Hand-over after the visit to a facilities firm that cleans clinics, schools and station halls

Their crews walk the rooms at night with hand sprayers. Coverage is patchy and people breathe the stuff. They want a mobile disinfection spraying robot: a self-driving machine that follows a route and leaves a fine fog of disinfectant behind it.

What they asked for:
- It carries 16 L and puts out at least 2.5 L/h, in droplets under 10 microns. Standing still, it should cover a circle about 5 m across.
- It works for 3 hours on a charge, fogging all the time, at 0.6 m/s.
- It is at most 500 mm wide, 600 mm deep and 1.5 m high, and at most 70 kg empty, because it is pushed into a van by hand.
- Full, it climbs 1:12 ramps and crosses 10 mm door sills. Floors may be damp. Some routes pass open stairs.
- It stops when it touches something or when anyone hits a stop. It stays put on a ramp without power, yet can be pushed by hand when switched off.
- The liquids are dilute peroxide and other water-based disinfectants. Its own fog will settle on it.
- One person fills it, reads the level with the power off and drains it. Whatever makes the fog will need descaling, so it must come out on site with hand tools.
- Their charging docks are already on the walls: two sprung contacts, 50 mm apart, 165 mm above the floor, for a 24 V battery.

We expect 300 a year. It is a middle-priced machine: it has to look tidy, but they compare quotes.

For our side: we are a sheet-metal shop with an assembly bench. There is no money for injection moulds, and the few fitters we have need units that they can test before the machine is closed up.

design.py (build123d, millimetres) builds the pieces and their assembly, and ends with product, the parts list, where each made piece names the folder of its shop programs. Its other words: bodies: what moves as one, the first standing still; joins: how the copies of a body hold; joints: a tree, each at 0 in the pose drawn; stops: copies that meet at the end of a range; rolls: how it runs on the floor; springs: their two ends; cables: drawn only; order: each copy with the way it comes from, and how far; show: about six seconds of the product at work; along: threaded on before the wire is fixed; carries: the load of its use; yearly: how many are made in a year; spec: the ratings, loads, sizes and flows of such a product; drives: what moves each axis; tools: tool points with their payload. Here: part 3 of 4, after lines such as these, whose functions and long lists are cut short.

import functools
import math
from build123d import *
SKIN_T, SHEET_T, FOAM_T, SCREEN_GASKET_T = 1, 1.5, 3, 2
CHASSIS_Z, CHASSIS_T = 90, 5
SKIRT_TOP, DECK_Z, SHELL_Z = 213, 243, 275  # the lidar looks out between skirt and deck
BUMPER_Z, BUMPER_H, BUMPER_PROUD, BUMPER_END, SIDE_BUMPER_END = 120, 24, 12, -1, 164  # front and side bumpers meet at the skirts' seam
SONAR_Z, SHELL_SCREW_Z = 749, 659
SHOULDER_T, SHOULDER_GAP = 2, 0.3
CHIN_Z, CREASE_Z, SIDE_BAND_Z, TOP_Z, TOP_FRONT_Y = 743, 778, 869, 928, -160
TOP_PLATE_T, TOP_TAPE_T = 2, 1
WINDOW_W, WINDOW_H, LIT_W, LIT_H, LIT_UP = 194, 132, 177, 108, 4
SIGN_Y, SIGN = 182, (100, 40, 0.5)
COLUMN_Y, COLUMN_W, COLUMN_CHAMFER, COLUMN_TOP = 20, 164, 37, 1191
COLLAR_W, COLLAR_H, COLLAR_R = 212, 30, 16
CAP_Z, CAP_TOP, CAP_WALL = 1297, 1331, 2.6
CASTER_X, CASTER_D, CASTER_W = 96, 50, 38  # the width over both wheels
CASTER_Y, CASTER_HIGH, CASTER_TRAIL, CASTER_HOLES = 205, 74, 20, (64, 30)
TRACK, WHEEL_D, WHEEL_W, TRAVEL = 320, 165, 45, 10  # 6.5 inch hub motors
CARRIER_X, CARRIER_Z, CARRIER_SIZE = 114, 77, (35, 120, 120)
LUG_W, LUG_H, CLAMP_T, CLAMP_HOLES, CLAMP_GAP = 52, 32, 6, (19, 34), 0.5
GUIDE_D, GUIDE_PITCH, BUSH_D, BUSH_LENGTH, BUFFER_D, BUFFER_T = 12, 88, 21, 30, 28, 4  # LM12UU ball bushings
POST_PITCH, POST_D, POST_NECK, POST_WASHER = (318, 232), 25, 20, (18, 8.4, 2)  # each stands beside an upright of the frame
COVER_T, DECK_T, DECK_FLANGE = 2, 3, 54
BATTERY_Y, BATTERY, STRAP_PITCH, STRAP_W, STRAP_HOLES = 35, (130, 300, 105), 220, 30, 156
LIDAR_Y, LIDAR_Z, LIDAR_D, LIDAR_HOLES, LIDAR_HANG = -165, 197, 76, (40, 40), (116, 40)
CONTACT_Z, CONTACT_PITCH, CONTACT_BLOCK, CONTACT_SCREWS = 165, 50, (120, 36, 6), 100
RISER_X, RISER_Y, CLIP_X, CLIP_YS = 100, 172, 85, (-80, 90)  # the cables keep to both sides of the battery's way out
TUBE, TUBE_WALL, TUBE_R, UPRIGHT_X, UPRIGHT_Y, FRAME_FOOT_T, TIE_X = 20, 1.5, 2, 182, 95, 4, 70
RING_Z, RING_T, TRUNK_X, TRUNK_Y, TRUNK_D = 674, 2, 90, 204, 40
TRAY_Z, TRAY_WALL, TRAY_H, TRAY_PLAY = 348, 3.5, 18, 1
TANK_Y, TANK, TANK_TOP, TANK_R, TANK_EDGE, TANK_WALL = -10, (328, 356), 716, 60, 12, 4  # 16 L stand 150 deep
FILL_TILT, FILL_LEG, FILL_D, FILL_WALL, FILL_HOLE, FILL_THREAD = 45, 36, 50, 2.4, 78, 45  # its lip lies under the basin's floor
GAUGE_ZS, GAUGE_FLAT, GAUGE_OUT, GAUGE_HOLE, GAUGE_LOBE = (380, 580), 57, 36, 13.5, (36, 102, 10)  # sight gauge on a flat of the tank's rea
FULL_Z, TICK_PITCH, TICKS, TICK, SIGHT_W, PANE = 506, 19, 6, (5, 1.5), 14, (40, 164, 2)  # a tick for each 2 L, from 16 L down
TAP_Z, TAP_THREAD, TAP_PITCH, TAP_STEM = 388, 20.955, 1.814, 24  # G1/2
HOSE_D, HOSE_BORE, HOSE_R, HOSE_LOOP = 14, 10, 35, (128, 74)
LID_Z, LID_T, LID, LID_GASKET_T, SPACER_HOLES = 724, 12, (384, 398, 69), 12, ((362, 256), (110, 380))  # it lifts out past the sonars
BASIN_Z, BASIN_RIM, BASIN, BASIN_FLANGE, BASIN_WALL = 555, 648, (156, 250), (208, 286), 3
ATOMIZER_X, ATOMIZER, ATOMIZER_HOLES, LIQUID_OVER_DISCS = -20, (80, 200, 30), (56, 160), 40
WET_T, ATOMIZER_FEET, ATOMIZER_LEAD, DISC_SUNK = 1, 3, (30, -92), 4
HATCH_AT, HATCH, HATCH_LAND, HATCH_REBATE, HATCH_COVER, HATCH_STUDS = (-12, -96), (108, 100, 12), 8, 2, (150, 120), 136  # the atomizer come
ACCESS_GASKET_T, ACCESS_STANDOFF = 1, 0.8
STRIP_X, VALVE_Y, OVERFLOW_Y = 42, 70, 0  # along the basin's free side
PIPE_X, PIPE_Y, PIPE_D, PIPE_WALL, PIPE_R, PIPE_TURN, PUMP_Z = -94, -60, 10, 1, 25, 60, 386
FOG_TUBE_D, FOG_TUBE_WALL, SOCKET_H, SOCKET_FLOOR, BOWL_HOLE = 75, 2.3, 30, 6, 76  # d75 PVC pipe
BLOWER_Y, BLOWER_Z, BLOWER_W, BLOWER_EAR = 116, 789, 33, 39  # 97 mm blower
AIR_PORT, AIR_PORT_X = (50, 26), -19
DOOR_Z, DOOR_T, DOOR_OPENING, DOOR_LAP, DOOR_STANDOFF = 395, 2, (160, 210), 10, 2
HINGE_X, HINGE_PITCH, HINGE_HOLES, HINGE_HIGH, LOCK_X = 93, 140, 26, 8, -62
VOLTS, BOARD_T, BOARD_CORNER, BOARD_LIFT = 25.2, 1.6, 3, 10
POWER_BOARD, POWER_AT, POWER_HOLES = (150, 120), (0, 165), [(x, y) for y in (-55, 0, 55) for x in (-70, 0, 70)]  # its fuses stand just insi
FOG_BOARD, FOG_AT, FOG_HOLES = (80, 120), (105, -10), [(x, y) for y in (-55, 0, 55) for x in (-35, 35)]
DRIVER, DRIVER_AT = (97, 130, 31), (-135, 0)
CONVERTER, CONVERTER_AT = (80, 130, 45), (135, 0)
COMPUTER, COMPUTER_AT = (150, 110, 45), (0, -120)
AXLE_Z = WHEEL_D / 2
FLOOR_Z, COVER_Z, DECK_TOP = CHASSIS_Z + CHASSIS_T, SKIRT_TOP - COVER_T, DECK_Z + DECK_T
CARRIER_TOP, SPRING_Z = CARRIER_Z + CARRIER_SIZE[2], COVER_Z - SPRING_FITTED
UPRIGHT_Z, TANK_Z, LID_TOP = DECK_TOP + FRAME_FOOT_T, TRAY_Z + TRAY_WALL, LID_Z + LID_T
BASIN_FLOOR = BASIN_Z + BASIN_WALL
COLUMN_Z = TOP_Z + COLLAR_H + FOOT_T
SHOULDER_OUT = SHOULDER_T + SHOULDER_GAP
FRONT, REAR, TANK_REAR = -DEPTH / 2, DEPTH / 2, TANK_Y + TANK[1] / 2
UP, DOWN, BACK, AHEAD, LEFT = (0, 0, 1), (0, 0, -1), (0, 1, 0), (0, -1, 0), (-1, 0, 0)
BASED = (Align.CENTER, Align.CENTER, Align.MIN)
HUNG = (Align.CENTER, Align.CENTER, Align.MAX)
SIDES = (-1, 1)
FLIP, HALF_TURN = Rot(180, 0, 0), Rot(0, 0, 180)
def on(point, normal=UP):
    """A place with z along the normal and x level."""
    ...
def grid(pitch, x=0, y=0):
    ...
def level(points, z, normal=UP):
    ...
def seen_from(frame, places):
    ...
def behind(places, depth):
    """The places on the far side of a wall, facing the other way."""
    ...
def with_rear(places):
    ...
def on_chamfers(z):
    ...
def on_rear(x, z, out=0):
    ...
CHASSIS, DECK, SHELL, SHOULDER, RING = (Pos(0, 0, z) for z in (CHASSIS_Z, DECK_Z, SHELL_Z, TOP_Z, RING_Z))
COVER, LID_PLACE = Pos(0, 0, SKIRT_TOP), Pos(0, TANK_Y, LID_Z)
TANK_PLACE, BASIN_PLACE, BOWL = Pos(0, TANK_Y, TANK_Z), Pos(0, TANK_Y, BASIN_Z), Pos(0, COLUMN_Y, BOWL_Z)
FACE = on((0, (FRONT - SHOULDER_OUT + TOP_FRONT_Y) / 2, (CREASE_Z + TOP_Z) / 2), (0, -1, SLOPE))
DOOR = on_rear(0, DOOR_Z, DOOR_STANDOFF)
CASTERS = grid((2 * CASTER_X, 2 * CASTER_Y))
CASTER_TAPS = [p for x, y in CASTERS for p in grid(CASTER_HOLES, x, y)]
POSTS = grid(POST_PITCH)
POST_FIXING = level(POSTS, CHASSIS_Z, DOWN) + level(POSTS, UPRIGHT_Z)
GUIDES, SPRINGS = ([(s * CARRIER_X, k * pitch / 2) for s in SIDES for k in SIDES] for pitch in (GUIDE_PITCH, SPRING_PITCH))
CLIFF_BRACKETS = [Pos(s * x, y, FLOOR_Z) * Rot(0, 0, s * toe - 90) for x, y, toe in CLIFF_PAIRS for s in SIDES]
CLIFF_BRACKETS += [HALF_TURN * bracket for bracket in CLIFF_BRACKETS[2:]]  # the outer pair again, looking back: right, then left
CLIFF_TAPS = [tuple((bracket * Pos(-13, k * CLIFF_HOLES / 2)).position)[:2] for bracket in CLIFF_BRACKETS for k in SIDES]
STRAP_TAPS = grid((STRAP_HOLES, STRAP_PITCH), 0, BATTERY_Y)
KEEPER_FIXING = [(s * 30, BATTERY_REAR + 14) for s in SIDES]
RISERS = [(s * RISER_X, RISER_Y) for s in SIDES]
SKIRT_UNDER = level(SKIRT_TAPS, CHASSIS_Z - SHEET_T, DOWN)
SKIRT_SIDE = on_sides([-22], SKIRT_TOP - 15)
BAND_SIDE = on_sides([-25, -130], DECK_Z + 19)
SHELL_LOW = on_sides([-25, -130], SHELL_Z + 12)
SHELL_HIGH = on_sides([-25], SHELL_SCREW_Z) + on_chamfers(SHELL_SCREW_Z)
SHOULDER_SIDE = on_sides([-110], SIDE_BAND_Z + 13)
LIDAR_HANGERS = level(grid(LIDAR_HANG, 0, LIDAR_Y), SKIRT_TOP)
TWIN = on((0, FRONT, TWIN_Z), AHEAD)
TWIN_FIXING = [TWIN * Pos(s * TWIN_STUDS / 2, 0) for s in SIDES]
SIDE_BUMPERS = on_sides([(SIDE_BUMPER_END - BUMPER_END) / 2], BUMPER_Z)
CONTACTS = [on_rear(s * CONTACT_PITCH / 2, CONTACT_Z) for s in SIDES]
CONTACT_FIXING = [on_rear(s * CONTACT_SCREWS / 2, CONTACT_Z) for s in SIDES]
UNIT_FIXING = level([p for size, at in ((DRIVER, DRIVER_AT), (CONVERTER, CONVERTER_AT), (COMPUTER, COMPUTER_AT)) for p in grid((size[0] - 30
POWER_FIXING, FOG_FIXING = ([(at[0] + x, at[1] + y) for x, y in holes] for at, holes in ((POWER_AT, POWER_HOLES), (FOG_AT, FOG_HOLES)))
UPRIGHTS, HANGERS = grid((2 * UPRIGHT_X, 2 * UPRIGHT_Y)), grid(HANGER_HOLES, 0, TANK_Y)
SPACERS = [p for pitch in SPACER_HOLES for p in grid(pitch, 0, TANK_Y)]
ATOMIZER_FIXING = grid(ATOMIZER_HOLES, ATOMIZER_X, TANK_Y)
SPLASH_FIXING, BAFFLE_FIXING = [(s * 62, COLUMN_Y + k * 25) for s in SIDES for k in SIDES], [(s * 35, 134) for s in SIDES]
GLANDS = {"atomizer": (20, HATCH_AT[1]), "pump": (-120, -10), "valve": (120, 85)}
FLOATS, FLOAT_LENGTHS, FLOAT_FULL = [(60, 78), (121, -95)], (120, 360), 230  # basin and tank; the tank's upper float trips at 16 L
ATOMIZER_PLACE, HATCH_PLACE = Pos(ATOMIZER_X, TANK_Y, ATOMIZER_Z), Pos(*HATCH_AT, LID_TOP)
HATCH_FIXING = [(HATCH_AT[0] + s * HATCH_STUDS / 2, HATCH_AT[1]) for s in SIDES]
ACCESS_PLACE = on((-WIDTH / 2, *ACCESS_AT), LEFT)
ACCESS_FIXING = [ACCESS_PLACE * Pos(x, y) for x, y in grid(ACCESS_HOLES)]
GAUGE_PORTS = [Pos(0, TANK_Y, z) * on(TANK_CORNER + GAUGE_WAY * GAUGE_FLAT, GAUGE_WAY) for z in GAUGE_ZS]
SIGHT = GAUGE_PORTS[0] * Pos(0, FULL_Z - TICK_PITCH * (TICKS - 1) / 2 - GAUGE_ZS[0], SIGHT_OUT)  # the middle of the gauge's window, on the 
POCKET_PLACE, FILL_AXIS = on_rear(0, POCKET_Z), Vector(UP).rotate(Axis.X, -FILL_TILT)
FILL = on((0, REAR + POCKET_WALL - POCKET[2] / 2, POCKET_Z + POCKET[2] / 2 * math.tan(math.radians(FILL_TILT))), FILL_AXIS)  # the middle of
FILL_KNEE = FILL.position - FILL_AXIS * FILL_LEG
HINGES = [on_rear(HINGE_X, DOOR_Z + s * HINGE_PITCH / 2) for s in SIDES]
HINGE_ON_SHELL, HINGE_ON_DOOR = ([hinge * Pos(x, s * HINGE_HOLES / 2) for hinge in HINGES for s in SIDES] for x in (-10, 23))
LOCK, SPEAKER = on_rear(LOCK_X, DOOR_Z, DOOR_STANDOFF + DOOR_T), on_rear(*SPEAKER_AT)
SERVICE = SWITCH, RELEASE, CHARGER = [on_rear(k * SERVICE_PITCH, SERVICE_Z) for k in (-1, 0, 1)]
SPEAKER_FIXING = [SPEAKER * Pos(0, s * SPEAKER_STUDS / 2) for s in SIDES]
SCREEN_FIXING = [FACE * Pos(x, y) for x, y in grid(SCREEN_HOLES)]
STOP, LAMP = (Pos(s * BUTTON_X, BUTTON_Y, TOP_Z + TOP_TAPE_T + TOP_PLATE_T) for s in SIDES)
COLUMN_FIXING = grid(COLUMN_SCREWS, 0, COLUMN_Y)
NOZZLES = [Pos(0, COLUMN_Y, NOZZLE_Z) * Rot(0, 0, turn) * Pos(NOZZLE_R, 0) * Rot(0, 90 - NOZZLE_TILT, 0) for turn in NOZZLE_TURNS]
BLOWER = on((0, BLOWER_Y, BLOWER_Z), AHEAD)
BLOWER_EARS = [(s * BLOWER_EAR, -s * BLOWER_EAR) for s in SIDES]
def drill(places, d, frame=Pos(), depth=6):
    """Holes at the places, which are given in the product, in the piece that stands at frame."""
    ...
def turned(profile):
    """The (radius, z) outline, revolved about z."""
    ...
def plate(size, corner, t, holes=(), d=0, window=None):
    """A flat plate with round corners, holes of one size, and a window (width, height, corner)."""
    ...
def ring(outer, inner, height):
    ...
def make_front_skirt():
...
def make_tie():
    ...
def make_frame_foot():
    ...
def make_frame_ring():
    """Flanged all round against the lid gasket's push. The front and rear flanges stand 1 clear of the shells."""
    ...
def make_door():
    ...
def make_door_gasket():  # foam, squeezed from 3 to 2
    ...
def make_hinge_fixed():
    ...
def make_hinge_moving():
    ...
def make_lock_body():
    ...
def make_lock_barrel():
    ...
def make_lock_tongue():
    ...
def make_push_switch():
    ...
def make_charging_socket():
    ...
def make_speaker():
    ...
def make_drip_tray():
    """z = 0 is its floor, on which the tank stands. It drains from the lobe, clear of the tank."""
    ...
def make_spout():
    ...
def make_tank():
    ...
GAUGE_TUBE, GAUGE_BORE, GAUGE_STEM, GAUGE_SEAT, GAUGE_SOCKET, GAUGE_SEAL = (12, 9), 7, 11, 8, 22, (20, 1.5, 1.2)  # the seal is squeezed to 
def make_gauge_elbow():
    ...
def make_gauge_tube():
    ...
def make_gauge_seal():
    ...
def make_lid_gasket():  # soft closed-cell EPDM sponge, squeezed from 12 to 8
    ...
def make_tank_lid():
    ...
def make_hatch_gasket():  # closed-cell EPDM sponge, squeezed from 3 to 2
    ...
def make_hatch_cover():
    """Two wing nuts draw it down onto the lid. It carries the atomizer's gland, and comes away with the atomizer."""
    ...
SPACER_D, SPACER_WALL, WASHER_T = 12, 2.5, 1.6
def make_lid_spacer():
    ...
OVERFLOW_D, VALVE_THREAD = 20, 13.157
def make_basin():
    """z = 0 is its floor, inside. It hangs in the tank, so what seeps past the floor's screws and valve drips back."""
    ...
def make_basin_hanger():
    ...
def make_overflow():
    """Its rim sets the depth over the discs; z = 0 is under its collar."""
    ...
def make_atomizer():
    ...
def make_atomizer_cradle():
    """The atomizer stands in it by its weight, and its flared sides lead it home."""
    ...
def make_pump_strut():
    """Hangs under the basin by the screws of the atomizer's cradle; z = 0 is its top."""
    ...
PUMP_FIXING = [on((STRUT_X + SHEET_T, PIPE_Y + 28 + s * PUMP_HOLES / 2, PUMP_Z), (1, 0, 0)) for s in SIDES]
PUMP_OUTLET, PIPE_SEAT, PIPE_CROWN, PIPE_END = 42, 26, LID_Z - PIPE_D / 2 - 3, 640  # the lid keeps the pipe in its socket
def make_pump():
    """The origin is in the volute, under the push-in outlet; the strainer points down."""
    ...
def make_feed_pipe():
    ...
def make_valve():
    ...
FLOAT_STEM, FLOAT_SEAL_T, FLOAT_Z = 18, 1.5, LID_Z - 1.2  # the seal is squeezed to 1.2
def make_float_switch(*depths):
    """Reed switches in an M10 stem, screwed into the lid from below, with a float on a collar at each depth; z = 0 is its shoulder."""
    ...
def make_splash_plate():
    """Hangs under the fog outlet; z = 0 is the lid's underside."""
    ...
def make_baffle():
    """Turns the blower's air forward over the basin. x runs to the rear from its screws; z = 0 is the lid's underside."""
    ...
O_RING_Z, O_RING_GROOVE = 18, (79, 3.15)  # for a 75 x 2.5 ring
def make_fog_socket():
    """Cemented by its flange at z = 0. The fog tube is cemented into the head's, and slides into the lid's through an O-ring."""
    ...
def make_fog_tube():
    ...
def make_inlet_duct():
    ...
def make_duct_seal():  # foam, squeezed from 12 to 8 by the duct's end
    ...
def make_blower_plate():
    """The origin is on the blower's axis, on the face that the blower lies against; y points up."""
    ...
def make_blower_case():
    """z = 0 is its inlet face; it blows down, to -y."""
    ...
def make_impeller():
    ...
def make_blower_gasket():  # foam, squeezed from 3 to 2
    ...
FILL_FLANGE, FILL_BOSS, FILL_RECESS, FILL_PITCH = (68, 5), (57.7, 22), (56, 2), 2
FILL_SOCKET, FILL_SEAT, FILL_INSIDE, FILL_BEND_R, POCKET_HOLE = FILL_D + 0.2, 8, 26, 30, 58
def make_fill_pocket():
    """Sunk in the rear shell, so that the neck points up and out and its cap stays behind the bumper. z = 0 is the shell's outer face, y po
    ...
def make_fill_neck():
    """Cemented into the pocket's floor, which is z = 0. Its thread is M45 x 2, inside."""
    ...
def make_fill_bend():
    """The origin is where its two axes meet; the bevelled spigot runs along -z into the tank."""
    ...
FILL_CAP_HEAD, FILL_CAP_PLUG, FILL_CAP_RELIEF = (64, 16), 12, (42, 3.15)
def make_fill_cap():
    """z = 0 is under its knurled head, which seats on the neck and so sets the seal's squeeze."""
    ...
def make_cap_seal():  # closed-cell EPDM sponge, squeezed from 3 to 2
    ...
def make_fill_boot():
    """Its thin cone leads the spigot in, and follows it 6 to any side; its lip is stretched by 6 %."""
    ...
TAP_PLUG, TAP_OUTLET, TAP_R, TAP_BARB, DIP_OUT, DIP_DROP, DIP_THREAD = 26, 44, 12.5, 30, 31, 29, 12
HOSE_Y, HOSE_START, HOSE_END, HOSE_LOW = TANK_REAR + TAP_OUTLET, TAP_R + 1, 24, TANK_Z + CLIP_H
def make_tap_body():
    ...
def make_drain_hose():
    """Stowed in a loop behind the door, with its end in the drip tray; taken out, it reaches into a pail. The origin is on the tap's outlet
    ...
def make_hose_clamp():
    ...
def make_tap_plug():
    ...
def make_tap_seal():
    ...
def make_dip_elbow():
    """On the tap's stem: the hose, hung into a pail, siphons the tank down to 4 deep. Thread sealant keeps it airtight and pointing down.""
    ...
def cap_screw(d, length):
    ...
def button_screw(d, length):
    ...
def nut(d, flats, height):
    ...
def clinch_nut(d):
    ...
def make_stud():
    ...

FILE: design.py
def make_insert():
    return turned([(1.5, 0), (INSERT_D / 2, 0), (INSERT_D / 2, -4), (1.5, -4)])


def make_board_pillar():
    with BuildPart() as pillar:  # M3 male and female
        with BuildSketch():
            RegularPolygon(2.75, 6, major_radius=False)
        extrude(amount=BOARD_LIFT)
        Cylinder(1.5, 6, align=HUNG)
        drill([Pos(0, 0, BOARD_LIFT)], 3, depth=7)
    return pillar.part


def make_gland(d, flats, height, bore):
    with BuildPart() as gland:
        add(turned([(0, -8), (d / 2, -8), (d / 2, 5.5), (0.555 * flats, 5.5), (0.555 * flats, height - 5), (0.4 * flats, height), (0, height)]))
        with BuildSketch():
            RegularPolygon(flats / 2, 6, major_radius=False)
        extrude(amount=3.5)
        Hole(bore / 2)
    return gland.part


def make_lock_nut():
    with BuildPart() as part:  # M4, with its nylon ring
        add(nut(4, 7, 3.2))
        add(turned([(2, 3.2), (3.3, 3.2), (2.8, 5), (2, 5)]))
    return part.part


def make_wing_nut():
    with BuildPart() as part:  # M5
        Cone(5, 4, 6.5, align=BASED)
        with BuildSketch(Plane.XZ):
            Polygon((3, 0.5), (12.5, 8), (12.5, 13), (8, 13), (3, 6), align=None)
            mirror(about=Plane.YZ)
        extrude(amount=1, both=True)
        Hole(2.5)
    return part.part


COUPLER_D, COUPLER_LENGTH = 14, 35


def make_coupler_half(collar):
    """One half of the in-line connector; z = 0 is where they meet."""
    r = COUPLER_D / 2
    return turned([(0, 0), (collar / 2, 0), (collar / 2, 10), (r, 11), (r, COUPLER_LENGTH - 6), (r - 2, COUPLER_LENGTH), (0, COUPLER_LENGTH)])


def make_o_ring():
    with BuildPart() as seal:
        Torus(FOG_TUBE_D / 2 + 1.25, 1.25)
    return seal.part


# ================================================================ assembly
WHEELS = [on((s * TRACK / 2, 0, AXLE_Z), (-s, 0, 0)) for s in SIDES]
CASTER_AXLES = [on((x, y + CASTER_TRAIL, CASTER_D / 2), (1, 0, 0)) for x, y in CASTERS]
CASTER_WHEELS = [axle * Pos(0, 0, s * CASTER_TWINS / 2) for axle in CASTER_AXLES for s in SIDES]
CLIFFS = [bracket * CLIFF_SEAT for bracket in CLIFF_BRACKETS]
CLAMP_Z = CARRIER_Z - CLAMP_GAP - CLAMP_T
STRAPS = [(0, BATTERY_Y + s * STRAP_PITCH / 2) for s in SIDES]
LIDAR = Pos(0, LIDAR_Y, LIDAR_Z)
POWER_Z, FOG_Z = DECK_Z + 12, LID_TOP + BOARD_LIFT
SOCKETS = [Pos(0, COLUMN_Y, LID_TOP), BOWL * FLIP]
TAP, FILL_CAP = on((0, TANK_REAR, TAP_Z), BACK), FILL * Pos(0, 0, FILL_FLANGE[1])
CABLE_LUGS = behind(CONTACTS, 5.2)
CLIPS = level([(s * CLIP_X, y) for s in SIDES for y in CLIP_YS], COVER_Z, DOWN)
PIPE_PLACE = Pos(PIPE_X, PIPE_Y, PUMP_Z + PIPE_SEAT) * Rot(0, 0, PIPE_TURN)
COUPLER_CLIP = Pos(-150, -42, LID_TOP)
COUPLER = COUPLER_CLIP * on((0, -18, CLIP_H), BACK)
FOOT_PLACES = [Pos(FRAME_FOOT_AT[0] * i, FRAME_FOOT_AT[1] * j, DECK_TOP + FRAME_FOOT_T * (i != j)) * Rot(180 * (j < 0), 180 * (i < 0), 0) for j in SIDES for i in SIDES]


def copies(places, piece, out=0):
    return [place * Pos(0, 0, out) * piece for place in places]


if __name__ == "__main__":
    assembly = Compound(children=[
        CHASSIS * make_chassis_plate(),  # Chassis plate-1
        *copies(level(CASTERS, CASTER_HIGH), make_caster_block()),  # Caster block
        *copies(level(CASTERS, CASTER_HIGH), make_caster_plate()),  # Caster plate
        *copies(level(CASTERS, CASTER_HIGH), make_caster_fork()),  # Caster fork
        *copies(CASTER_AXLES, make_caster_axle()),  # Caster axle
        *copies(CASTER_WHEELS, make_caster_wheel()),  # Caster wheel
        *copies(level(CASTER_TAPS, CASTER_HIGH - CASTER_PLATE_T, DOWN), cap_screw(5, 25)),  # Caster screw
        *copies(WHEELS, make_hub_stator()),  # Hub motor stator
        *copies([wheel * Pos(0, 0, z) for wheel in WHEELS for z in (-20, 11)], make_hub_bearing()),  # Hub bearing
        *copies(WHEELS, make_hub_brake(), 3),  # Hub brake
        *copies(WHEELS, make_hub_rotor()),  # Hub motor rotor
        *copies(WHEELS, make_tyre()),  # Tyre
        *copies([Pos(s * CARRIER_X, 0, CARRIER_Z) for s in SIDES], make_wheel_carrier()),  # Wheel carrier
        Pos(0, 0, CLAMP_Z) * make_axle_beam(),  # Axle beam-1
        *copies(level(BEAM_SCREWS, CLAMP_Z, DOWN), cap_screw(6, 20)),  # Axle beam screw
        *copies(level(GUIDES, CARRIER_TOP, DOWN) + level(GUIDES, CARRIER_Z + LUG_H), make_bush()),  # Guide bush
        *copies(level(GUIDES, FLOOR_Z) + level(GUIDES, COVER_Z - BUFFER_T), make_buffer()),  # Buffer
        *copies(level(SPRINGS, SPRING_Z), make_suspension_spring()),  # Suspension spring
        *copies(level(GUIDES, FLOOR_Z), make_guide_post()),  # Guide post
        *copies(level(GUIDES, CHASSIS_Z, DOWN) + level(GUIDES, SKIRT_TOP), button_screw(6, 16)),  # Guide post screw
        *copies(level(POSTS, FLOOR_Z), make_deck_post()),  # Deck post
        *copies(POST_FIXING, ring(*POST_WASHER)),  # Deck post washer
        *copies(POST_FIXING, cap_screw(8, 25), POST_WASHER[2]),  # Deck post screw
        *copies(CLIFF_BRACKETS, make_cliff_bracket()),  # Cliff bracket
        *copies(CLIFFS, make_cliff_sensor()),  # Cliff sensor
        *copies(CLIFFS + behind(CLIFFS, SHEET_T), nut(CLIFF_D, 17, 4)),  # Cliff sensor nut
        *copies(level(CLIFF_TAPS, FLOOR_Z + SHEET_T), button_screw(4, 6)),  # Cliff bracket screw
        Pos(0, BATTERY_Y, FLOOR_Z) * make_battery_tray(),  # Battery tray-1
        Pos(0, BATTERY_Y, BATTERY_Z) * make_battery(),  # Battery-1
        *copies(level(STRAPS, BATTERY_Z), make_battery_strap()),  # Battery strap
        *copies(level(STRAPS, STRAP_UNDER - PAD_T), make_battery_pad()),  # Battery pad
        *copies(level(STRAP_TAPS, BATTERY_Z + SHEET_T), button_screw(4, 8)),  # Strap screw
        KEEPER * make_battery_keeper(),  # Battery keeper-1
        *copies(level(KEEPER_FIXING, FLOOR_Z + SHEET_T), clinch_nut(4)),  # Keeper nut
        *copies(level(KEEPER_FIXING, CHASSIS_Z, DOWN), button_screw(4, 10)),  # Keeper screw
        COVER * make_base_cover(),  # Base cover-1
        *copies(behind(with_rear(SKIRT_SIDE), SHEET_T + COVER_T), clinch_nut(4)),  # Cover nut
        *copies(CLIPS, make_cable_clip()),  # Cable clip
        LIDAR * Pos(0, 0, -SHEET_T) * make_lidar_bracket(),  # Lidar bracket-1
        *copies(behind(LIDAR_HANGERS, COVER_T + SHEET_T), clinch_nut(4)),  # Lidar bracket nut
        *copies(LIDAR_HANGERS, button_screw(4, 8)),  # Lidar bracket screw
        LIDAR * make_lidar_base(),  # Lidar base-1
        LIDAR * make_lidar_head(),  # Lidar head-1
        *copies(level(grid(LIDAR_HOLES, 0, LIDAR_Y), LIDAR_Z - SHEET_T, DOWN), button_screw(3, 6)),  # Lidar screw
        CHASSIS * make_front_skirt(),  # Front skirt-1
        CHASSIS * HALF_TURN * make_rear_skirt(),  # Rear skirt-1
        *copies(with_rear(SKIRT_UNDER + SKIRT_SIDE), button_screw(4, 8)),  # Skirt screw
        Pos(0, 0, BUMPER_Z) * make_bumper(),  # Bumper-1
        Pos(0, 0, BUMPER_Z) * HALF_TURN * make_rear_bumper(),  # Rear bumper-1
        *copies(SIDE_BUMPERS, make_side_bumper()),  # Side bumper
        TWIN * make_twin_sonar(),  # Twin sonar-1
        *copies(behind(TWIN_FIXING + SPEAKER_FIXING, 0), make_stud()),  # Stud
        *copies(behind(TWIN_FIXING, SHEET_T + 2) + behind(SPEAKER_FIXING, SKIN_T + 2), nut(3, 5.5, 2.4)),  # Stud nut
        on_rear(0, CONTACT_Z) * make_contact_block(),  # Contact block-1
        *copies(CONTACTS, make_charging_contact(), CONTACT_BLOCK[2]),  # Charging contact
        *copies(behind(CONTACTS, 0) + [lug * Pos(0, 0, LUG_T) for lug in CABLE_LUGS], nut(6, 10, 5.2)),  # Contact nut
        *copies(CABLE_LUGS, make_cable_lug()),  # Cable lug
        *copies(behind(CONTACT_FIXING, SHEET_T), clinch_nut(4)),  # Contact block nut
        *copies(CONTACT_FIXING, button_screw(4, 12), CONTACT_BLOCK[2]),  # Contact block screw
        DECK * make_deck(),  # Deck-1
        *copies(behind(with_rear(BAND_SIDE + SHELL_LOW), SKIN_T + DECK_T) + behind(UNIT_FIXING, DECK_T), clinch_nut(4)),  # Deck nut
        *copies(level(RISERS, DECK_Z), make_grommet(TRUNK_D, DECK_T)),  # Deck grommet
        *copies(level(POWER_FIXING, DECK_Z), ring(4.2, 3, POWER_Z - DECK_Z)),  # Standoff
        Pos(*POWER_AT, POWER_Z) * make_power_board(),  # Power board-1
        Pos(*DRIVER_AT, DECK_TOP) * cased(DRIVER, DRIVER_AT, 9, DRIVER_SOCKETS),  # Wheel driver-1
        Pos(*CONVERTER_AT, DECK_TOP) * cased(CONVERTER, CONVERTER_AT, 9, CONVERTER_SOCKETS),  # Atomizer supply-1
        Pos(*COMPUTER_AT, DECK_TOP) * cased(COMPUTER, COMPUTER_AT, 19, COMPUTER_SOCKETS),  # Navigation computer-1
        *copies(UNIT_FIXING, button_screw(4, 8), 2),  # Unit screw
        *copies(with_rear([DECK]), make_band()),  # Band
        *copies(with_rear(BAND_SIDE), button_screw(4, 8)),  # Band screw
        *copies(FOOT_PLACES, make_frame_foot()),  # Frame foot
        *copies(level(UPRIGHTS, UPRIGHT_Z), make_upright()),  # Upright
        *copies([on((-RAIL_LENGTH / 2, s * UPRIGHT_Y, RAIL_Z), (1, 0, 0)) for s in SIDES], make_rail()),  # Rail
        *copies([on((s * TIE_X, -TIE_LENGTH / 2, RAIL_Z), BACK) for s in SIDES], make_tie()),  # Tie
        RING * make_frame_ring(),  # Frame ring-1
        *copies(behind(with_rear(SHELL_HIGH), SKIN_T + RING_T), clinch_nut(4)),  # Ring nut
        *copies(level(SPACERS, RING_Z - RING_T, DOWN), clinch_nut(6)),  # Lid nut

        *copies(level(RISERS, COVER_Z) + [Pos(s * TRUNK_X, TRUNK_Y, RING_Z - RING_T) for s in SIDES], make_grommet(TRUNK_D, RING_T)),  # Trunk grommet
        TANK_PLACE * make_drip_tray(),  # Drip tray-1
        Pos(*SPOUT_AT, TRAY_Z) * make_spout(),  # Tray spout-1
        TANK_PLACE * make_tank(),  # Tank-1
        on((0, TANK_REAR, FILL_KNEE.Z), BACK) * make_fill_boot(),  # Fill boot-1
        *copies([GAUGE_PORTS[0], GAUGE_PORTS[1] * HALF_TURN], make_gauge_elbow()),  # Gauge elbow
        GAUGE_PORTS[0] * on((0, GAUGE_SEAT, GAUGE_OUT), BACK) * make_gauge_tube(),  # Gauge tube-1
        *copies(GAUGE_PORTS, make_gauge_seal(), GAUGE_SEAL[2] - GAUGE_SEAL[1]),  # Gauge seal
        *copies(behind(GAUGE_PORTS, TANK_WALL), nut(VALVE_THREAD, 17, 4)),  # Gauge nut
        TAP * make_tap_body(),  # Drain tap-1
        Pos(0, TANK_REAR + TAP_PLUG, TAP_Z) * make_tap_plug(),  # Tap plug-1
        TAP * Pos(0, 0, -0.4) * make_tap_seal(),  # Tap seal-1
        *copies(behind([TAP], TANK_WALL), nut(TAP_THREAD, 26, 7)),  # Tap nut
        TAP * make_dip_elbow(),  # Dip elbow-1
        Pos(0, HOSE_Y, TAP_Z) * make_drain_hose(),  # Drain hose-1
        on((HOSE_START + 3, HOSE_Y, TAP_Z), (1, 0, 0)) * make_hose_clamp(),  # Hose clamp-1
        Pos(0, HOSE_Y, TANK_Z) * Rot(0, 0, 90) * make_cable_clip(),  # Hose clip-1
        Pos(0, TANK_Y, BASIN_FLOOR) * make_basin(),  # Basin-1
        Pos(STRIP_X, OVERFLOW_Y, BASIN_FLOOR) * make_overflow(),  # Overflow-1
        Pos(STRIP_X, VALVE_Y, BASIN_Z) * make_valve(),  # Drain valve-1
        Pos(STRIP_X, VALVE_Y, BASIN_FLOOR) * nut(VALVE_THREAD, 17, 4),  # Valve nut-1
        Pos(ATOMIZER_X, TANK_Y, BASIN_FLOOR) * make_atomizer_cradle(),  # Atomizer cradle-1
        ATOMIZER_PLACE * make_atomizer(),  # Atomizer-1
        BASIN_PLACE * make_pump_strut(),  # Pump strut-1
        *copies(level(ATOMIZER_FIXING, BASIN_FLOOR + WET_T), button_screw(4, 12)),  # Atomizer screw
        *copies(level(ATOMIZER_FIXING, BASIN_Z - SHEET_T, DOWN), make_lock_nut()),  # Cradle nut
        Pos(PIPE_X, PIPE_Y, PUMP_Z) * make_pump(),  # Pump-1
        *copies(PUMP_FIXING, button_screw(4, 10)),  # Pump screw
        PIPE_PLACE * make_feed_pipe(),  # Feed pipe-1
        *copies(level(HANGERS, BASIN_RIM), make_basin_hanger()),  # Basin hanger
        *copies(level(HANGERS, BASIN_RIM - BASIN_WALL, DOWN), button_screw(5, 16)),  # Basin screw
        *copies(level(HANGERS, LID_TOP), ring(10, 5.3, 1)),  # Hanger washer
        *copies(level(HANGERS, LID_TOP + 1), button_screw(5, 25)),  # Hanger screw
        LID_PLACE * make_tank_lid(),  # Tank lid-1
        LID_PLACE * Pos(0, 0, -LID_GASKET_T) * make_lid_gasket(),  # Lid gasket-1
        *copies(level(SPACERS, RING_Z + WASHER_T), make_lid_spacer()),  # Lid spacer
        *copies(level(SPACERS, RING_Z) + level(SPACERS, LID_TOP), ring(12, 6.4, WASHER_T)),  # Lid washer
        *copies(level(SPACERS, LID_TOP + WASHER_T), cap_screw(6, 75)),  # Lid screw
        Pos(*FLOATS[0], FLOAT_Z) * make_float_switch(FLOAT_LENGTHS[0]),  # Basin float-1
        Pos(*FLOATS[1], FLOAT_Z) * make_float_switch(FLOAT_LENGTHS[1], FLOAT_FULL),  # Tank float-1
        *copies(level(FLOATS, FLOAT_Z), ring(16, 10, FLOAT_SEAL_T)),  # Float seal
        Pos(0, COLUMN_Y, LID_Z) * make_splash_plate(),  # Splash plate-1
        Pos(0, BAFFLE_FIXING[0][1], LID_Z) * Rot(0, 0, 90) * make_baffle(),  # Baffle-1
        *copies(level(SPLASH_FIXING + BAFFLE_FIXING, LID_Z - WET_T, DOWN), button_screw(3, 8)),  # Baffle screw
        HATCH_PLACE * Pos(0, 0, -HATCH_REBATE) * make_hatch_gasket(),  # Hatch gasket-1
        HATCH_PLACE * make_hatch_cover(),  # Hatch cover-1
        *copies(level(HATCH_FIXING, LID_Z, DOWN), button_screw(5, 35)),  # Hatch screw
        *copies(level(HATCH_FIXING, LID_TOP + LID_T), make_wing_nut()),  # Wing nut
        Pos(*GLANDS["atomizer"], LID_TOP + LID_T) * make_gland(16, 19, 25, 8),  # Large gland-1
        COUPLER_CLIP * make_cable_clip(),  # Socket clip-1
        COUPLER * make_coupler_half(15),  # Atomizer socket-1
        COUPLER * FLIP * make_coupler_half(17),  # Atomizer plug-1
        *copies(level([GLANDS["pump"], GLANDS["valve"]], LID_TOP), make_gland(12, 15, 22, 5)),  # Small gland
        *copies(level(FOG_FIXING, LID_TOP), make_board_pillar()),  # Board pillar
        Pos(*FOG_AT, FOG_Z) * make_fog_board(),  # Fog board-1
        *copies(level(POWER_FIXING, POWER_Z + BOARD_T) + level(FOG_FIXING, FOG_Z + BOARD_T), button_screw(3, 6)),  # Board screw
        BLOWER * make_blower_plate(),  # Blower plate-1
        BLOWER * make_blower_case(),  # Blower case-1
        BLOWER * make_impeller(),  # Impeller-1
        Pos(AIR_PORT_X, BLOWER_Y - BLOWER_W / 2, LID_TOP) * make_blower_gasket(),  # Blower gasket-1
        *copies([BLOWER * Pos(x, y, BLOWER_W) for x, y in BLOWER_EARS], cap_screw(4, 45)),  # Blower screw
        BLOWER * FLIP * make_inlet_duct(),  # Inlet duct-1
        on_rear(0, BLOWER_Z, -SKIN_T) * FLIP * make_duct_seal(),  # Duct seal-1
        *copies(SOCKETS, make_fog_socket()),  # Fog socket
        SOCKETS[0] * Pos(0, 0, O_RING_Z) * make_o_ring(),  # O ring-1
        SOCKETS[1] * Pos(0, 0, SOCKET_FLOOR) * make_fog_tube(),  # Fog tube-1
        SHELL * make_front_shell(),  # Front shell-1
        SHELL * HALF_TURN * make_rear_shell(),  # Rear shell-1
        *copies(with_rear(SHELL_LOW + SHELL_HIGH), button_screw(4, 8)),  # Shell screw
        *copies(behind(with_rear(SHOULDER_SIDE), SKIN_T), clinch_nut(4)),  # Shell nut
        ACCESS_PLACE * Pos(0, 0, ACCESS_STANDOFF - ACCESS_GASKET_T) * make_side_gasket(),  # Side gasket-1
        ACCESS_PLACE * Pos(0, 0, ACCESS_STANDOFF) * make_side_panel(),  # Side panel-1
        *copies(behind(ACCESS_FIXING, SKIN_T), clinch_nut(4)),  # Side panel nut
        *copies(ACCESS_FIXING, button_screw(4, 8), ACCESS_STANDOFF + DOOR_T),  # Side panel screw
        SIGHT * Pos(0, 0, -SKIN_T - PANE[2]) * make_gauge_pane(),  # Gauge pane-1
        *copies(on_chamfers(SONAR_Z), make_sonar()),  # Sonar
        *copies(behind(on_chamfers(SONAR_Z), SKIN_T), nut(16, 20, 5)),  # Sonar nut
        SPEAKER * Pos(0, 0, -SKIN_T) * FLIP * make_speaker(),  # Speaker-1
        SWITCH * make_push_switch(),  # Power switch-1
        RELEASE * make_push_switch(),  # Brake release-1
        CHARGER * make_charging_socket(),  # Charging socket-1
        *copies(behind(SERVICE, SKIN_T) + behind([STOP, LAMP], TOP_PLATE_T + TOP_TAPE_T + SHOULDER_T), nut(22, 26, 5)),  # Panel nut
        POCKET_PLACE * make_fill_pocket(),  # Fill pocket-1
        FILL * make_fill_neck(),  # Fill neck-1
        on(FILL_KNEE, BACK) * make_fill_bend(),  # Fill bend-1
        FILL_CAP * make_fill_cap(),  # Fill cap-1
        FILL_CAP * Pos(0, 0, -FILL_RECESS[1]) * make_cap_seal(),  # Cap seal-1
        DOOR * make_door(),  # Door-1
        DOOR * Pos(0, 0, -FOAM_T) * make_door_gasket(),  # Door gasket-1
        *copies(HINGES, make_hinge_fixed()),  # Hinge base
        *copies(HINGES, make_hinge_moving()),  # Hinge leaf
        *copies(behind(HINGE_ON_SHELL, SKIN_T) + behind(HINGE_ON_DOOR, -DOOR_STANDOFF), button_screw(4, 6)),  # Hinge screw
        LOCK * make_lock_body(),  # Lock body-1
        LOCK * make_lock_barrel(),  # Lock barrel-1
        LOCK * make_lock_tongue(),  # Lock tongue-1
        *copies(behind([LOCK], 14.1), button_screw(4, 6)),  # Tongue screw
        *copies(behind([LOCK], DOOR_T), nut(16, 19, 4)),  # Lock nut
        SHOULDER * make_shoulder(),  # Shoulder-1
        *copies(with_rear(SHOULDER_SIDE), button_screw(4, 8), SHOULDER_OUT),  # Shoulder screw
        SHOULDER * make_top_tape(),  # Top tape-1
        Pos(0, 0, TOP_Z + TOP_TAPE_T) * make_top_plate(),  # Top plate-1
        Pos(0, SIGN_Y, TOP_Z + TOP_TAPE_T + TOP_PLATE_T) * plate(SIGN[:2], 4, SIGN[2]),  # Warning sign-1
        FACE * make_bezel(),  # Bezel-1
        *copies(behind(SCREEN_FIXING, 0), make_insert()),  # Bezel insert
        FACE * Pos(0, 0, BEZEL_REBATE - SCREEN_GASKET_T) * make_screen_gasket(),  # Screen gasket-1
        FACE * make_screen(),  # Screen computer-1
        FACE * Pos(0, LIT_UP, GLASS_Z) * make_screen_panel(),  # Screen panel-1
        *copies(behind(SCREEN_FIXING, SHOULDER_T + 1.5), button_screw(3, 8)),  # Screen screw
        STOP * make_stop_base(),  # Stop button base-1
        STOP * make_stop_mushroom(),  # Stop button-1
        LAMP * make_lamp_base(),  # Lamp base-1
        LAMP * Pos(0, 0, 15) * make_lamp_dome(),  # Lamp dome-1
        Pos(0, COLUMN_Y, TOP_Z) * make_collar(),  # Collar-1
        Pos(0, COLUMN_Y, TOP_Z + COLLAR_H) * make_column_foot(),  # Column foot-1
        *copies([Pos(0, COLUMN_Y, COLUMN_Z) * turn for turn in (Pos(), HALF_TURN)], make_column_half()),  # Column half
        *copies(level(COLUMN_FIXING, COLUMN_Z + SKIN_T), clinch_nut(5)),  # Column nut
        *copies(level(COLUMN_FIXING, TOP_Z - SHOULDER_T, DOWN), cap_screw(5, 45)),  # Column screw
        BOWL * make_head_bowl(),  # Head bowl-1
        Pos(0, COLUMN_Y, CAP_Z) * make_head_cap(),  # Head cap-1
        *copies(NOZZLES, make_nozzle()),  # Nozzle
    ])


# ================================================================ product
WHITE, BLACK = "#f3f5f5 paint", "#15191c paint"
WHITE_PLASTIC, BLACK_PLASTIC, GREY_PVC = "#f3f5f5 plastic", "#15191c plastic", "#7d858b plastic"
DC01, S235, AL5052, SS316 = "steel DC01", "mild steel S235", "aluminium 5052-H32", "stainless steel 316"

MADE = {
    "Chassis plate": (S235, BLACK), "Caster block": ("aluminium 6061-T6", "black anodised aluminium"), "Wheel carrier": ("aluminium 6061-T6", "aluminium"), "Axle beam": (S235, BLACK),
    "Guide post": ("hardened shaft steel", "steel"), "Deck post": ("free-cutting steel 11SMnPb30", "blackened steel"),
    "Buffer": ("rubber NBR", "black rubber"), "Suspension spring": ("spring steel", "blackened steel"),
    "Battery tray": (DC01, "zinc steel"), "Battery strap": (DC01, "zinc steel"), "Battery keeper": (DC01, "zinc steel"), "Battery pad": ("foam", "black foam"),
    "Base cover": (AL5052, BLACK), "Lidar bracket": (DC01, BLACK), "Cliff bracket": (DC01, "zinc steel"), "Front skirt": (DC01, BLACK), "Rear skirt": (DC01, BLACK),
    "Contact block": ("acetal (POM)", BLACK_PLASTIC), "Charging contact": ("brass C360", "nickel"),
    "Deck": (AL5052, BLACK), "Band": (DC01, BLACK), "Power board": ("FR4", "green plastic"), "Fog board": ("FR4", "green plastic"),
    "Frame foot": (S235, BLACK), "Upright": (S235, BLACK), "Rail": (S235, BLACK), "Tie": (S235, BLACK), "Frame ring": (S235, BLACK),
    "Drip tray": ("ABS", BLACK_PLASTIC), "Tank": ("HDPE", "#e9e7dc plastic"), "Basin": ("PVC", GREY_PVC), "Overflow": ("PVC", GREY_PVC),
    "Pump strut": (SS316, "stainless steel"), "Feed pipe": (SS316, "stainless steel"), "Basin hanger": ("PVC", GREY_PVC),
    "Tank lid": ("PVC", GREY_PVC), "Lid gasket": ("foam", "black foam"), "Lid spacer": ("aluminium 6061-T6", "aluminium"),
    "Splash plate": (SS316, "stainless steel"), "Baffle": (SS316, "stainless steel"), "Blower plate": ("PVC", GREY_PVC),
    "Blower gasket": ("foam", "black foam"), "Inlet duct": ("PVC", GREY_PVC), "Duct seal": ("foam", "black foam"),
    "Fog socket": ("PVC", GREY_PVC), "Fog tube": ("PVC", GREY_PVC), "Front shell": (DC01, WHITE), "Rear shell": (DC01, WHITE),
    "Fill pocket": ("ABS", WHITE_PLASTIC), "Fill neck": ("PVC", GREY_PVC), "Fill cap": ("PP", BLACK_PLASTIC), "Cap seal": ("foam", "black foam"),
    "Door": (AL5052, WHITE), "Door gasket": ("foam", "black foam"), "Shoulder": (AL5052, BLACK), "Top plate": ("acrylic", BLACK_PLASTIC), "Top tape": ("foam", "black foam"),
    "Bezel": ("ABS", WHITE_PLASTIC), "Screen gasket": ("foam", "black foam"), "Collar": ("ABS", BLACK_PLASTIC),
    "Column foot": ("ABS", WHITE_PLASTIC), "Column half": (DC01, WHITE), "Head bowl": ("ABS", WHITE_PLASTIC),
    "Head cap": ("ABS", WHITE_PLASTIC), "Nozzle": ("ABS", BLACK_PLASTIC),
    "Atomizer cradle": (SS316, "stainless steel"), "Hatch cover": ("PVC", GREY_PVC), "Hatch gasket": ("foam", "black foam"),
    "Side panel": (AL5052, WHITE), "Side gasket": ("rubber EPDM", "black rubber"), "Gauge pane": ("acrylic", "clear"),
}


def thread(male, d, pitch, z0, z1, x=0, y=0):
    return {"male": male, "d": d, "pitch": pitch, "from": [x, y, z0], "to": [x, y, z1]}


def tapped(places, d, pitch, depth):
    return [{"male": False, "d": d, "pitch": pitch, "from": list(p.position), "to": list((p * Pos(0, 0, -depth)).position)} for p in places]


def bought(name, finish, material=None, grams=None, threads=None):
    entry = {"bought": name, "finish": finish, "material": material, "grams": grams, "threads": threads}
    return {key: value for key, value in entry.items() if value}


HUB_MOTOR = "brushless hub motor 6.5 inch 24 V 150 W 5 N m, with Hall sensors, 1024-line encoder, sealed bearings and spring-applied brake 6 N m"
CASTER = "ball-race twin-wheel swivel caster 50 x 38 polyurethane, 74 high, 80 kg"
LIDAR_UNIT = "2D lidar 12 m 5 V 2.5 W with brushless motor and encoder"
BLOWER_UNIT = "blower 97 x 33 IP55 with brushless motor 12 V 12 W and Hall sensor"
STOP_UNIT = "emergency stop button 22 mm, latching, 2 NC 24 V 5 A"
TAP_UNIT, HINGE_UNIT, LOCK_UNIT = "quarter-turn PP angle tap G1/2 with 10 mm hose barb and FKM seals", "offset door hinge 40 mm, zinc", "quarter-turn cam lock 16 mm"
GAUGE_UNIT, COUPLER_UNIT = "sight gauge with two PP elbows G1/4 at 200 centres, clear 12 mm PVC tube and red float", "keyed in-line connector 14 mm, two poles 60 V 10 A, IP67"
SCREEN_UNIT, LAMP_UNIT = "open-frame 8 inch touchscreen computer 12-36 V 10 W with WiFi", "LED status lamp 22 mm 12 V 1 W"

BOUGHT = {
    "Caster plate": bought(CASTER, "blackened steel", S235, 130), "Caster fork": bought(CASTER, "blackened steel", S235, 120),
    "Caster axle": bought(CASTER, "chrome", S235, 25), "Caster wheel": bought(CASTER, "#24383a plastic", "TPU", 42),
    "Hub motor stator": bought(HUB_MOTOR, "steel", "electrical steel M400-50A", 1150), "Hub bearing": bought(HUB_MOTOR, "steel", "bearing steel 100Cr6", 30),
    "Hub motor rotor": bought(HUB_MOTOR, "#2b2e31 paint", "aluminium A380", 1150), "Tyre": bought(HUB_MOTOR, "black rubber", "rubber NR", 420),
    "Hub brake": bought(HUB_MOTOR, "steel", S235, 200), "Guide bush": bought("linear ball bushing LM12UU 12 x 21 x 30, sealed", "steel", "bearing steel 100Cr6", 42),
    "Cliff sensor": bought("infrared time-of-flight floor sensor M12 5 V 0.1 W, 50 to 500 mm", BLACK_PLASTIC, "PBT-GF30", 15, [thread(True, CLIFF_D, 1, CLIFF_OUT, -CLIFF_IN)]),
    "Cliff sensor nut": bought("lock nut M12 x 1", BLACK_PLASTIC, "PA6", None, [thread(False, CLIFF_D, 1, 0, 4)]),
    "Battery": bought("lithium-ion battery 25.2 V 50 Ah with protection board, thermistor and 30 A fuse", "#2458a6 plastic", "ABS", 7600),
    "Deck post washer": bought("conical spring washer DIN 6796, 8.4 x 18 x 2", "blackened steel", "spring steel"),  # drawn as pressed flat
    "Cable clip": bought("self-adhesive cable clip 14 mm", BLACK_PLASTIC, "PA6"), "Cable lug": bought("crimp ring terminal M6, 2.5 mm2", "nickel", "copper"),
    "Deck grommet": bought("open grommet 40 x 3", "black rubber", "rubber EPDM"),
    "Trunk grommet": bought("open grommet 40 x 2", "black rubber", "rubber EPDM"), "Fill boot": bought("flexible tank boot for 50 mm pipe in a 78 mm hole, FKM", "black rubber", "rubber FKM"),
    "Fill bend": bought("45 degree spigot bend for 50 mm PVC pipe", GREY_PVC, "PVC"), "Drain hose": bought("silicone hose 10 x 14, 380 long", "#dfe6e6 plastic", "silicone") | {"tube": HOSE_D},
    "Hose clamp": bought("ear clamp 14 mm", "stainless steel", "stainless steel 304"), "Hose clip": bought("self-adhesive snap clip 14 mm", BLACK_PLASTIC, "PA6"),
    "Lidar base": bought(LIDAR_UNIT, BLACK_PLASTIC, "PC-ABS", 120, tapped(level(grid(LIDAR_HOLES), 0, DOWN), 3, 0.5, 7)), "Lidar head": bought(LIDAR_UNIT, BLACK_PLASTIC, "PC-ABS", 70),
    "Bumper": bought("self-adhesive safety edge 24 x 12, 8k2, made up from five straight lengths with mitred corner joints", "black rubber", "rubber EPDM", 176),
    "Rear bumper": bought("self-adhesive safety edge 24 x 25, 8k2, made up from three straight lengths with mitred corner joints", "black rubber", "rubber EPDM", 160),
    "Side bumper": bought("self-adhesive safety edge 24 x 12, one straight length, with a lead into the rear bumper's loop", "black rubber", "rubber EPDM", 36),
    "Twin sonar": bought("twin ultrasonic sensor 5 V 0.1 W", "#8d9296 plastic", "ABS", 18),
    "Sonar": bought("ultrasonic sensor M16 12 V 0.2 W RS485", BLACK_PLASTIC, "ABS", 14, [thread(True, 16, 1.5, 0, -22)]),
    "Sonar nut": bought("lock nut M16 x 1.5", BLACK_PLASTIC, "PA6", None, [thread(False, 16, 1.5, 0, 5)]),
    "Wheel driver": bought("two-channel hub motor servo driver 24 V 15 A, 30 A peak, CAN with watchdog, servo-on output, brake cores looped through", "#2b2e31 paint", "aluminium 6063-T6", 430),
    "Atomizer supply": bought("step-up converter 24 V to 48 V 6 A with active-high 3-30 V enable input", "aluminium", "aluminium 6063-T6", 600),
    "Navigation computer": bought("fanless navigation computer 9-36 V 20 W with inertial unit, CAN, RS485, 24 V digital outputs and 5-30 V digital inputs of 10 kohm", "#55595e paint", "aluminium 6063-T6", 750),
    "Tray spout": bought("hose tail 8 mm, solvent weld", BLACK_PLASTIC, "ABS"),
    "Drain tap": bought(TAP_UNIT, WHITE_PLASTIC, "PP", 22, [thread(True, TAP_THREAD, TAP_PITCH, 0, -TAP_STEM)]), "Tap plug": bought(TAP_UNIT, "#2458a6 plastic", "PP", 8),
    "Tap seal": bought("flat seal G1/2, FKM", "black rubber", "rubber FKM"), "Tap nut": bought("back nut G1/2", WHITE_PLASTIC, "PP", None, [thread(False, TAP_THREAD, TAP_PITCH, 0, 7)]),
    "Dip elbow": bought("dip elbow G1/2 with 12 mm tube, fitted with thread sealant for plastics", WHITE_PLASTIC, "PP", None, [thread(False, TAP_THREAD, TAP_PITCH, DIP_THREAD - TAP_STEM, -TAP_STEM - 1)]),
    "Gauge elbow": bought(GAUGE_UNIT, WHITE_PLASTIC, "PP", 14, [thread(True, VALVE_THREAD, 1.337, 0, -GAUGE_STEM)]), "Gauge tube": bought(GAUGE_UNIT, "clear", "PVC", 13),
    "Gauge seal": bought("flat seal G1/4, FKM", "black rubber", "rubber FKM"), "Gauge nut": bought("back nut G1/4", WHITE_PLASTIC, "PP", None, [thread(False, VALVE_THREAD, 1.337, 0, 4)]),
    "Atomizer socket": bought(COUPLER_UNIT, BLACK_PLASTIC, "PA6", 10), "Atomizer plug": bought(COUPLER_UNIT, BLACK_PLASTIC, "PA6", 10), "Socket clip": bought("self-adhesive snap clip 14 mm", BLACK_PLASTIC, "PA6"),
    "Float seal": bought("flat seal 10 x 16 x 1.5, FKM", "black rubber", "rubber FKM"),
    "Drain valve": bought("potted solenoid valve G1/4 12 V 4 W, normally open, FKM", BLACK_PLASTIC, "PP", 95, [thread(True, VALVE_THREAD, 1.337, 0, 8)]),
    "Valve nut": bought("back nut G1/4", WHITE_PLASTIC, "PP", None, [thread(False, VALVE_THREAD, 1.337, 0, 4)]),
    "Atomizer": bought("submersible ultrasonic atomizer, 10 discs 1.7 MHz, 48 V 200 W, 3 L/h, with feet and bail", "stainless steel", SS316, 1100),
    "Pump": bought("submersible magnetic-drive pump 12 V 5 W 3 L/min with strainer and 10 mm push-in outlet", BLACK_PLASTIC, "PP", 130, tapped(seen_from(Pos(PIPE_X, PIPE_Y, PUMP_Z), PUMP_FIXING), 4, 0.7, 11)),
    "Basin float": bought(f"float switch M10, {FLOAT_LENGTHS[0]} long, 50 V 0.5 A", WHITE_PLASTIC, "PP", 16, [thread(True, 10, 1.5, 0, FLOAT_STEM)]),
    "Tank float": bought(f"two-level float switch M10, {FLOAT_LENGTHS[1]} long, resistor coded, 50 V 0.5 A", WHITE_PLASTIC, "PP", 36, [thread(True, 10, 1.5, 0, FLOAT_STEM)]),
    "Board pillar": bought("hexagon pillar M3 x 10, male and female", "brass", "brass C360", None, [thread(True, 3, 0.5, 0, -6), thread(False, 3, 0.5, BOARD_LIFT, BOARD_LIFT - 7)]),
    "Blower case": bought(BLOWER_UNIT, BLACK_PLASTIC, "PBT-GF30", 140), "Impeller": bought(BLOWER_UNIT, BLACK_PLASTIC, "PBT-GF30", 45),
    "Speaker": bought("loudspeaker 40 mm 4 ohm 3 W", BLACK_PLASTIC, "ABS", 45),
    "Warning sign": bought("self-adhesive sign 100 x 40, laminated, against leaning on the robot", "#f2c200 plastic", "PVC"),
    "Power switch": bought("latching push switch 22 mm 36 V 10 A", "stainless steel", "stainless steel 304", 35, [thread(True, 22, 1.5, 0, -16)]),
    "Brake release": bought("momentary push switch 22 mm 36 V 10 A", "stainless steel", "stainless steel 304", 35, [thread(True, 22, 1.5, 0, -16)]),
    "Charging socket": bought("charging socket 22 mm 36 V 16 A, two poles and two pilot contacts, with sealing cap", BLACK_PLASTIC, "PA6", 20, [thread(True, 22, 1.5, 0, -16)]),
    "Panel nut": bought("lock nut M22 x 1.5", BLACK_PLASTIC, "PA6", None, [thread(False, 22, 1.5, 0, 5)]),
    "Hinge base": bought(HINGE_UNIT, "chrome", "zinc", 40, tapped(level([(-10, s * HINGE_HOLES / 2) for s in SIDES], 0, DOWN), 4, 0.7, HINGE_HIGH)),
    "Hinge leaf": bought(HINGE_UNIT, "chrome", "zinc", 40, tapped(level([(23, s * HINGE_HOLES / 2) for s in SIDES], DOOR_STANDOFF + DOOR_T, DOWN), 4, 0.7, HINGE_HIGH - DOOR_STANDOFF - DOOR_T)),
    "Lock body": bought(LOCK_UNIT, "chrome", "zinc", 16, [thread(True, 16, 1, 0, -12)]), "Lock barrel": bought(LOCK_UNIT, "chrome", "zinc", 8, [thread(False, 4, 0.7, -14, -7)]),
    "Lock tongue": bought("cranked tongue 25 mm for a cam lock", "zinc steel", DC01),
    "Lock nut": bought("lock nut M16 x 1", "zinc steel", S235, None, [thread(False, 16, 1, 0, 4)]),
    "Screen computer": bought(SCREEN_UNIT, "#62666e plastic", "PC-ABS", 560), "Screen panel": bought(SCREEN_UNIT, "#fbfdff plastic", "glass", 90),
    "Stop button base": bought(STOP_UNIT, "#a8481c plastic", "PA6", 35, [thread(True, 22, 1.5, 0, -18)]), "Stop button": bought(STOP_UNIT, "#f26a12 plastic", "PA6", 12),
    "Lamp base": bought(LAMP_UNIT, "#14a04a plastic", "PC", 25, [thread(True, 22, 1.5, 0, -20)]), "Lamp dome": bought(LAMP_UNIT, "#f6fff8 plastic", "PC", 12),
}

STANDARD = {
    "ISO7380 M3x6": ["Lidar screw", "Board screw"], "ISO7380 M4x6 with thread lock": ["Hinge screw", "Tongue screw", "Cliff bracket screw"], "ISO7380 M3x8": ["Baffle screw", "Screen screw"],
    "ISO7380 M4x10": ["Pump screw"], "ISO7380 M4x10 with thread lock": ["Keeper screw"], "ISO7380 M4x8 with thread lock": ["Strap screw"],
    "ISO7380 M4x8": ["Lidar bracket screw", "Skirt screw", "Unit screw", "Band screw", "Shell screw", "Shoulder screw", "Side panel screw"],
    "ISO7380 M5x35 with nylon patch": ["Hatch screw"], "DIN315 M5": ["Wing nut"], "ISO10511 M4": ["Cradle nut"], "ISO7380 M4x12": ["Atomizer screw"],
    "ISO7380 M4x12 with nylon patch": ["Contact block screw"], "ISO7380 M5x16": ["Basin screw"], "ISO7380 M5x25": ["Hanger screw"], "ISO7380 M6x16 with thread lock": ["Guide post screw"],
    "ISO4762 M4x45": ["Blower screw"], "ISO4762 M5x25 with thread lock": ["Caster screw"], "ISO4762 M5x45 with nylon patch": ["Column screw"], "ISO4762 M6x20 with thread lock": ["Axle beam screw"],
    "ISO4762 M6x75": ["Lid screw"], "ISO4762 M8x25 with thread lock": ["Deck post screw"], "ISO4032 M3": ["Stud nut"], "ISO4032 M6": ["Contact nut"], "ISO7089 M6": ["Lid washer"], "NYLON M5": ["Hanger washer"],
    "CLINCH M4": ["Keeper nut", "Cover nut", "Lidar bracket nut", "Contact block nut", "Deck nut", "Ring nut", "Shell nut", "Side panel nut"], "CLINCH M5": ["Column nut"], "CLINCH M6": ["Lid nut"],
    "STUD M3x10": ["Stud"], "STANDOFF M3x12": ["Standoff"], "INSERT M3x4": ["Bezel insert"], "GLAND M16": ["Large gland"], "GLAND M12": ["Small gland"], "ORING 75x2.5": ["O ring"],
}

pieces = {name: {"folder": name.lower().replace(" ", "_"), "material": material, "finish": finish} for name, (material, finish) in MADE.items()}
pieces |= BOUGHT | {name: {"bought": size} for size, names in STANDARD.items() for name in names}
for name in ("Skirt screw", "Band screw", "Shoulder screw", "Lidar bracket screw", "Stud"):
    pieces[name]["finish"] = "blackened steel"
for name in ("Atomizer screw", "Pump screw", "Baffle screw", "Basin screw", "Hanger screw", "Shell screw", "Side panel screw", "Hatch screw", "Wing nut", "Cradle nut"):
    pieces[name] |= {"finish": "stainless steel", "material": SS316}
pieces["O ring"]["material"] = "rubber FKM"
pieces["Fill neck"]["threads"] = [thread(False, FILL_THREAD, FILL_PITCH, FILL_FLANGE[1] - FILL_RECESS[1], -FILL_SEAT)]
pieces["Fill cap"]["threads"] = [thread(True, FILL_THREAD, FILL_PITCH, -FILL_CAP_RELIEF[1], -FILL_CAP_PLUG)]


def each(name, last, first=1):
    return [f"{name}-{k}" for k in range(first, last + 1)]


def join(kind, many, *others):
    """Each of many to the other at its place in the list, or all to the one."""
    return [[a, others[k % len(others)], kind] for k, a in enumerate(many)]


def put(copies, way=None, travel=30):
    step = {"put": [copies] if isinstance(copies, str) else copies}
    return step | ({"from": list(way), "travel": travel} if way else {})


def one_by_one(name, places, first=1, travel=20):
    """Each copy along its own axis; those that come the same way go in one step."""
    ways = {}
    for k, place in enumerate(places):
        ways.setdefault(tuple(round(v, 4) + 0 for v in Plane(place).z_dir), []).append(f"{name}-{first + k}")
    return [put(names, way, travel) for way, names in ways.items()]


def group(name, *steps):
    return {"group": name, "steps": list(steps)}


# The wheels hang 10 lower only over a hollow in the floor. The stops of tap and lock, and the stop button's spring, are inside those units
bodies = {"body": ["Chassis plate-1"],
          "axle": [*each("Wheel carrier", 2), "Axle beam-1", *each("Axle beam screw", 8), *each("Guide bush", 8), *each("Hub motor stator", 2), *each("Hub brake", 2), *each("Hub bearing", 4)]}
joints = [{"name": "suspension", "type": "slide", "on": "body", "moves": "axle", "at": [0, 0, (CARRIER_Z + LUG_H + CARRIER_TOP) / 2], "axis": UP, "range": [-TRAVEL, TRAVEL]}]
stops = [{"joint": "suspension", "at": at, "between": ["Wheel carrier-1", f"Buffer-{buffer}"]} for at, buffer in ((-TRAVEL, 1), (TRAVEL, 5))]
springs = [{"copy": f"Suspension spring-{n}", "from": ["axle", [x, y, SPRING_Z]], "to": ["body", [x, y, COVER_Z]]} for n, (x, y) in enumerate(SPRINGS, 1)]
for n, (wheel, side) in enumerate(zip(WHEELS, ("left", "right")), 1):
    bodies[f"{side} wheel"] = [f"Hub motor rotor-{n}", f"Tyre-{n}"]
    joints += [{"name": f"{side} wheel", "type": "hinge", "on": "axle", "moves": f"{side} wheel", "at": list(wheel.position), "axis": [1, 0, 0]}]
for n, (x, y) in enumerate(CASTERS, 1):
    bodies[f"caster fork {n}"] = [f"Caster fork-{n}", f"Caster axle-{n}"]
    joints += [{"name": f"caster swivel {n}", "type": "hinge", "on": "body", "moves": f"caster fork {n}", "at": [x, y, CASTER_HIGH - 12], "axis": UP}]
for n, wheel in enumerate(CASTER_WHEELS, 1):
    bodies[f"caster wheel {n}"] = [f"Caster wheel-{n}"]
    joints += [{"name": f"caster roll {n}", "type": "hinge", "on": f"caster fork {(n + 1) // 2}", "moves": f"caster wheel {n}", "at": list(wheel.position), "axis": [1, 0, 0]}]
bodies |= {"lidar head": ["Lidar head-1"], "impeller": ["Impeller-1"], "stop button": ["Stop button-1"], "tap plug": ["Tap plug-1"], "fill cap": ["Fill cap-1"], "lock barrel": ["Lock barrel-1", "Lock tongue-1", "Tongue screw-1"],
           "door": ["Door-1", "Door gasket-1", *each("Hinge leaf", 2), *each("Hinge screw", 8, 5), "Lock body-1", "Lock nut-1"]}

joints += [
    {"name": "lidar", "type": "hinge", "on": "body", "moves": "lidar head", "at": [0, LIDAR_Y, LIDAR_Z + 25], "axis": UP},
    {"name": "blower", "type": "hinge", "on": "body", "moves": "impeller", "at": [0, BLOWER_Y - 22, BLOWER_Z], "axis": AHEAD},
    {"name": "stop button", "type": "slide", "on": "body", "moves": "stop button", "at": list(STOP.position), "axis": DOWN, "range": [0, 4], "holds_by": ["Stop button-1", "Stop button base-1"]},
    {"name": "drain tap", "type": "hinge", "on": "body", "moves": "tap plug", "at": [0, TANK_REAR + TAP_PLUG, TAP_Z], "axis": UP, "range": [0, 90], "holds_by": ["Tap plug-1", "Drain tap-1"]},
    {"name": "fill cap", "type": "screw", "on": "body", "moves": "fill cap", "at": list(FILL_CAP.position), "axis": list(FILL_AXIS), "pitch": FILL_PITCH, "range": [0, 360 * FILL_CAP_PLUG / FILL_PITCH], "comes_out": True},
    {"name": "door", "type": "hinge", "on": "body", "moves": "door", "at": [HINGE_X, REAR + HINGE_HIGH, DOOR_Z], "axis": DOWN, "range": [0, 180], "after": {"door lock": 90}},
    {"name": "door lock", "type": "hinge", "on": "door", "moves": "lock barrel", "at": list(LOCK.position), "axis": BACK, "range": [0, 90], "holds_by": ["Lock barrel-1", "Lock body-1"]},
]
stops += [{"joint": "door", "at": 180, "between": ["Hinge leaf-1", "Hinge base-1"]}, {"joint": "stop button", "at": 4, "between": ["Stop button-1", "Stop button base-1"]}]

joins = [
    *join("press", each("Keeper nut", 2), "Battery keeper-1"), *join("press", each("Cover nut", 4), "Base cover-1"), *join("press", each("Lidar bracket nut", 4), "Lidar bracket-1"),
    *join("press", each("Contact block nut", 2), "Rear skirt-1"), *join("press", each("Deck nut", 28) + each("Standoff", 9), "Deck-1"),
    *join("press", each("Ring nut", 8) + each("Lid nut", 8), "Frame ring-1"), *join("press", each("Stud", 2), "Front skirt-1"),
    *join("press", each("Shell nut", 2) + each("Side panel nut", 4), "Front shell-1"), *join("press", each("Shell nut", 4, 3) + each("Stud", 4, 3), "Rear shell-1"),
    *join("press", each("Column nut", 4), *(f"Column half-{n}" for n in (1, 1, 2, 2))),
    *join("press", each("Bezel insert", 4), "Bezel-1"),  # melted in with an iron
    ["Feed pipe-1", "Pump-1", "press"],
    *join("press", each("Buffer", 8), *each("Guide post", 4)),  # stretched on
    ["Hose clamp-1", "Drain hose-1", "clamp"], ["Drain hose-1", "Drain tap-1", "clamp"], ["Socket clip-1", "Atomizer socket-1", "clamp"],
    *join("rests", ["Drip tray-1"] * 2, *each("Rail", 2)), ["Atomizer-1", "Atomizer cradle-1", "rests"],
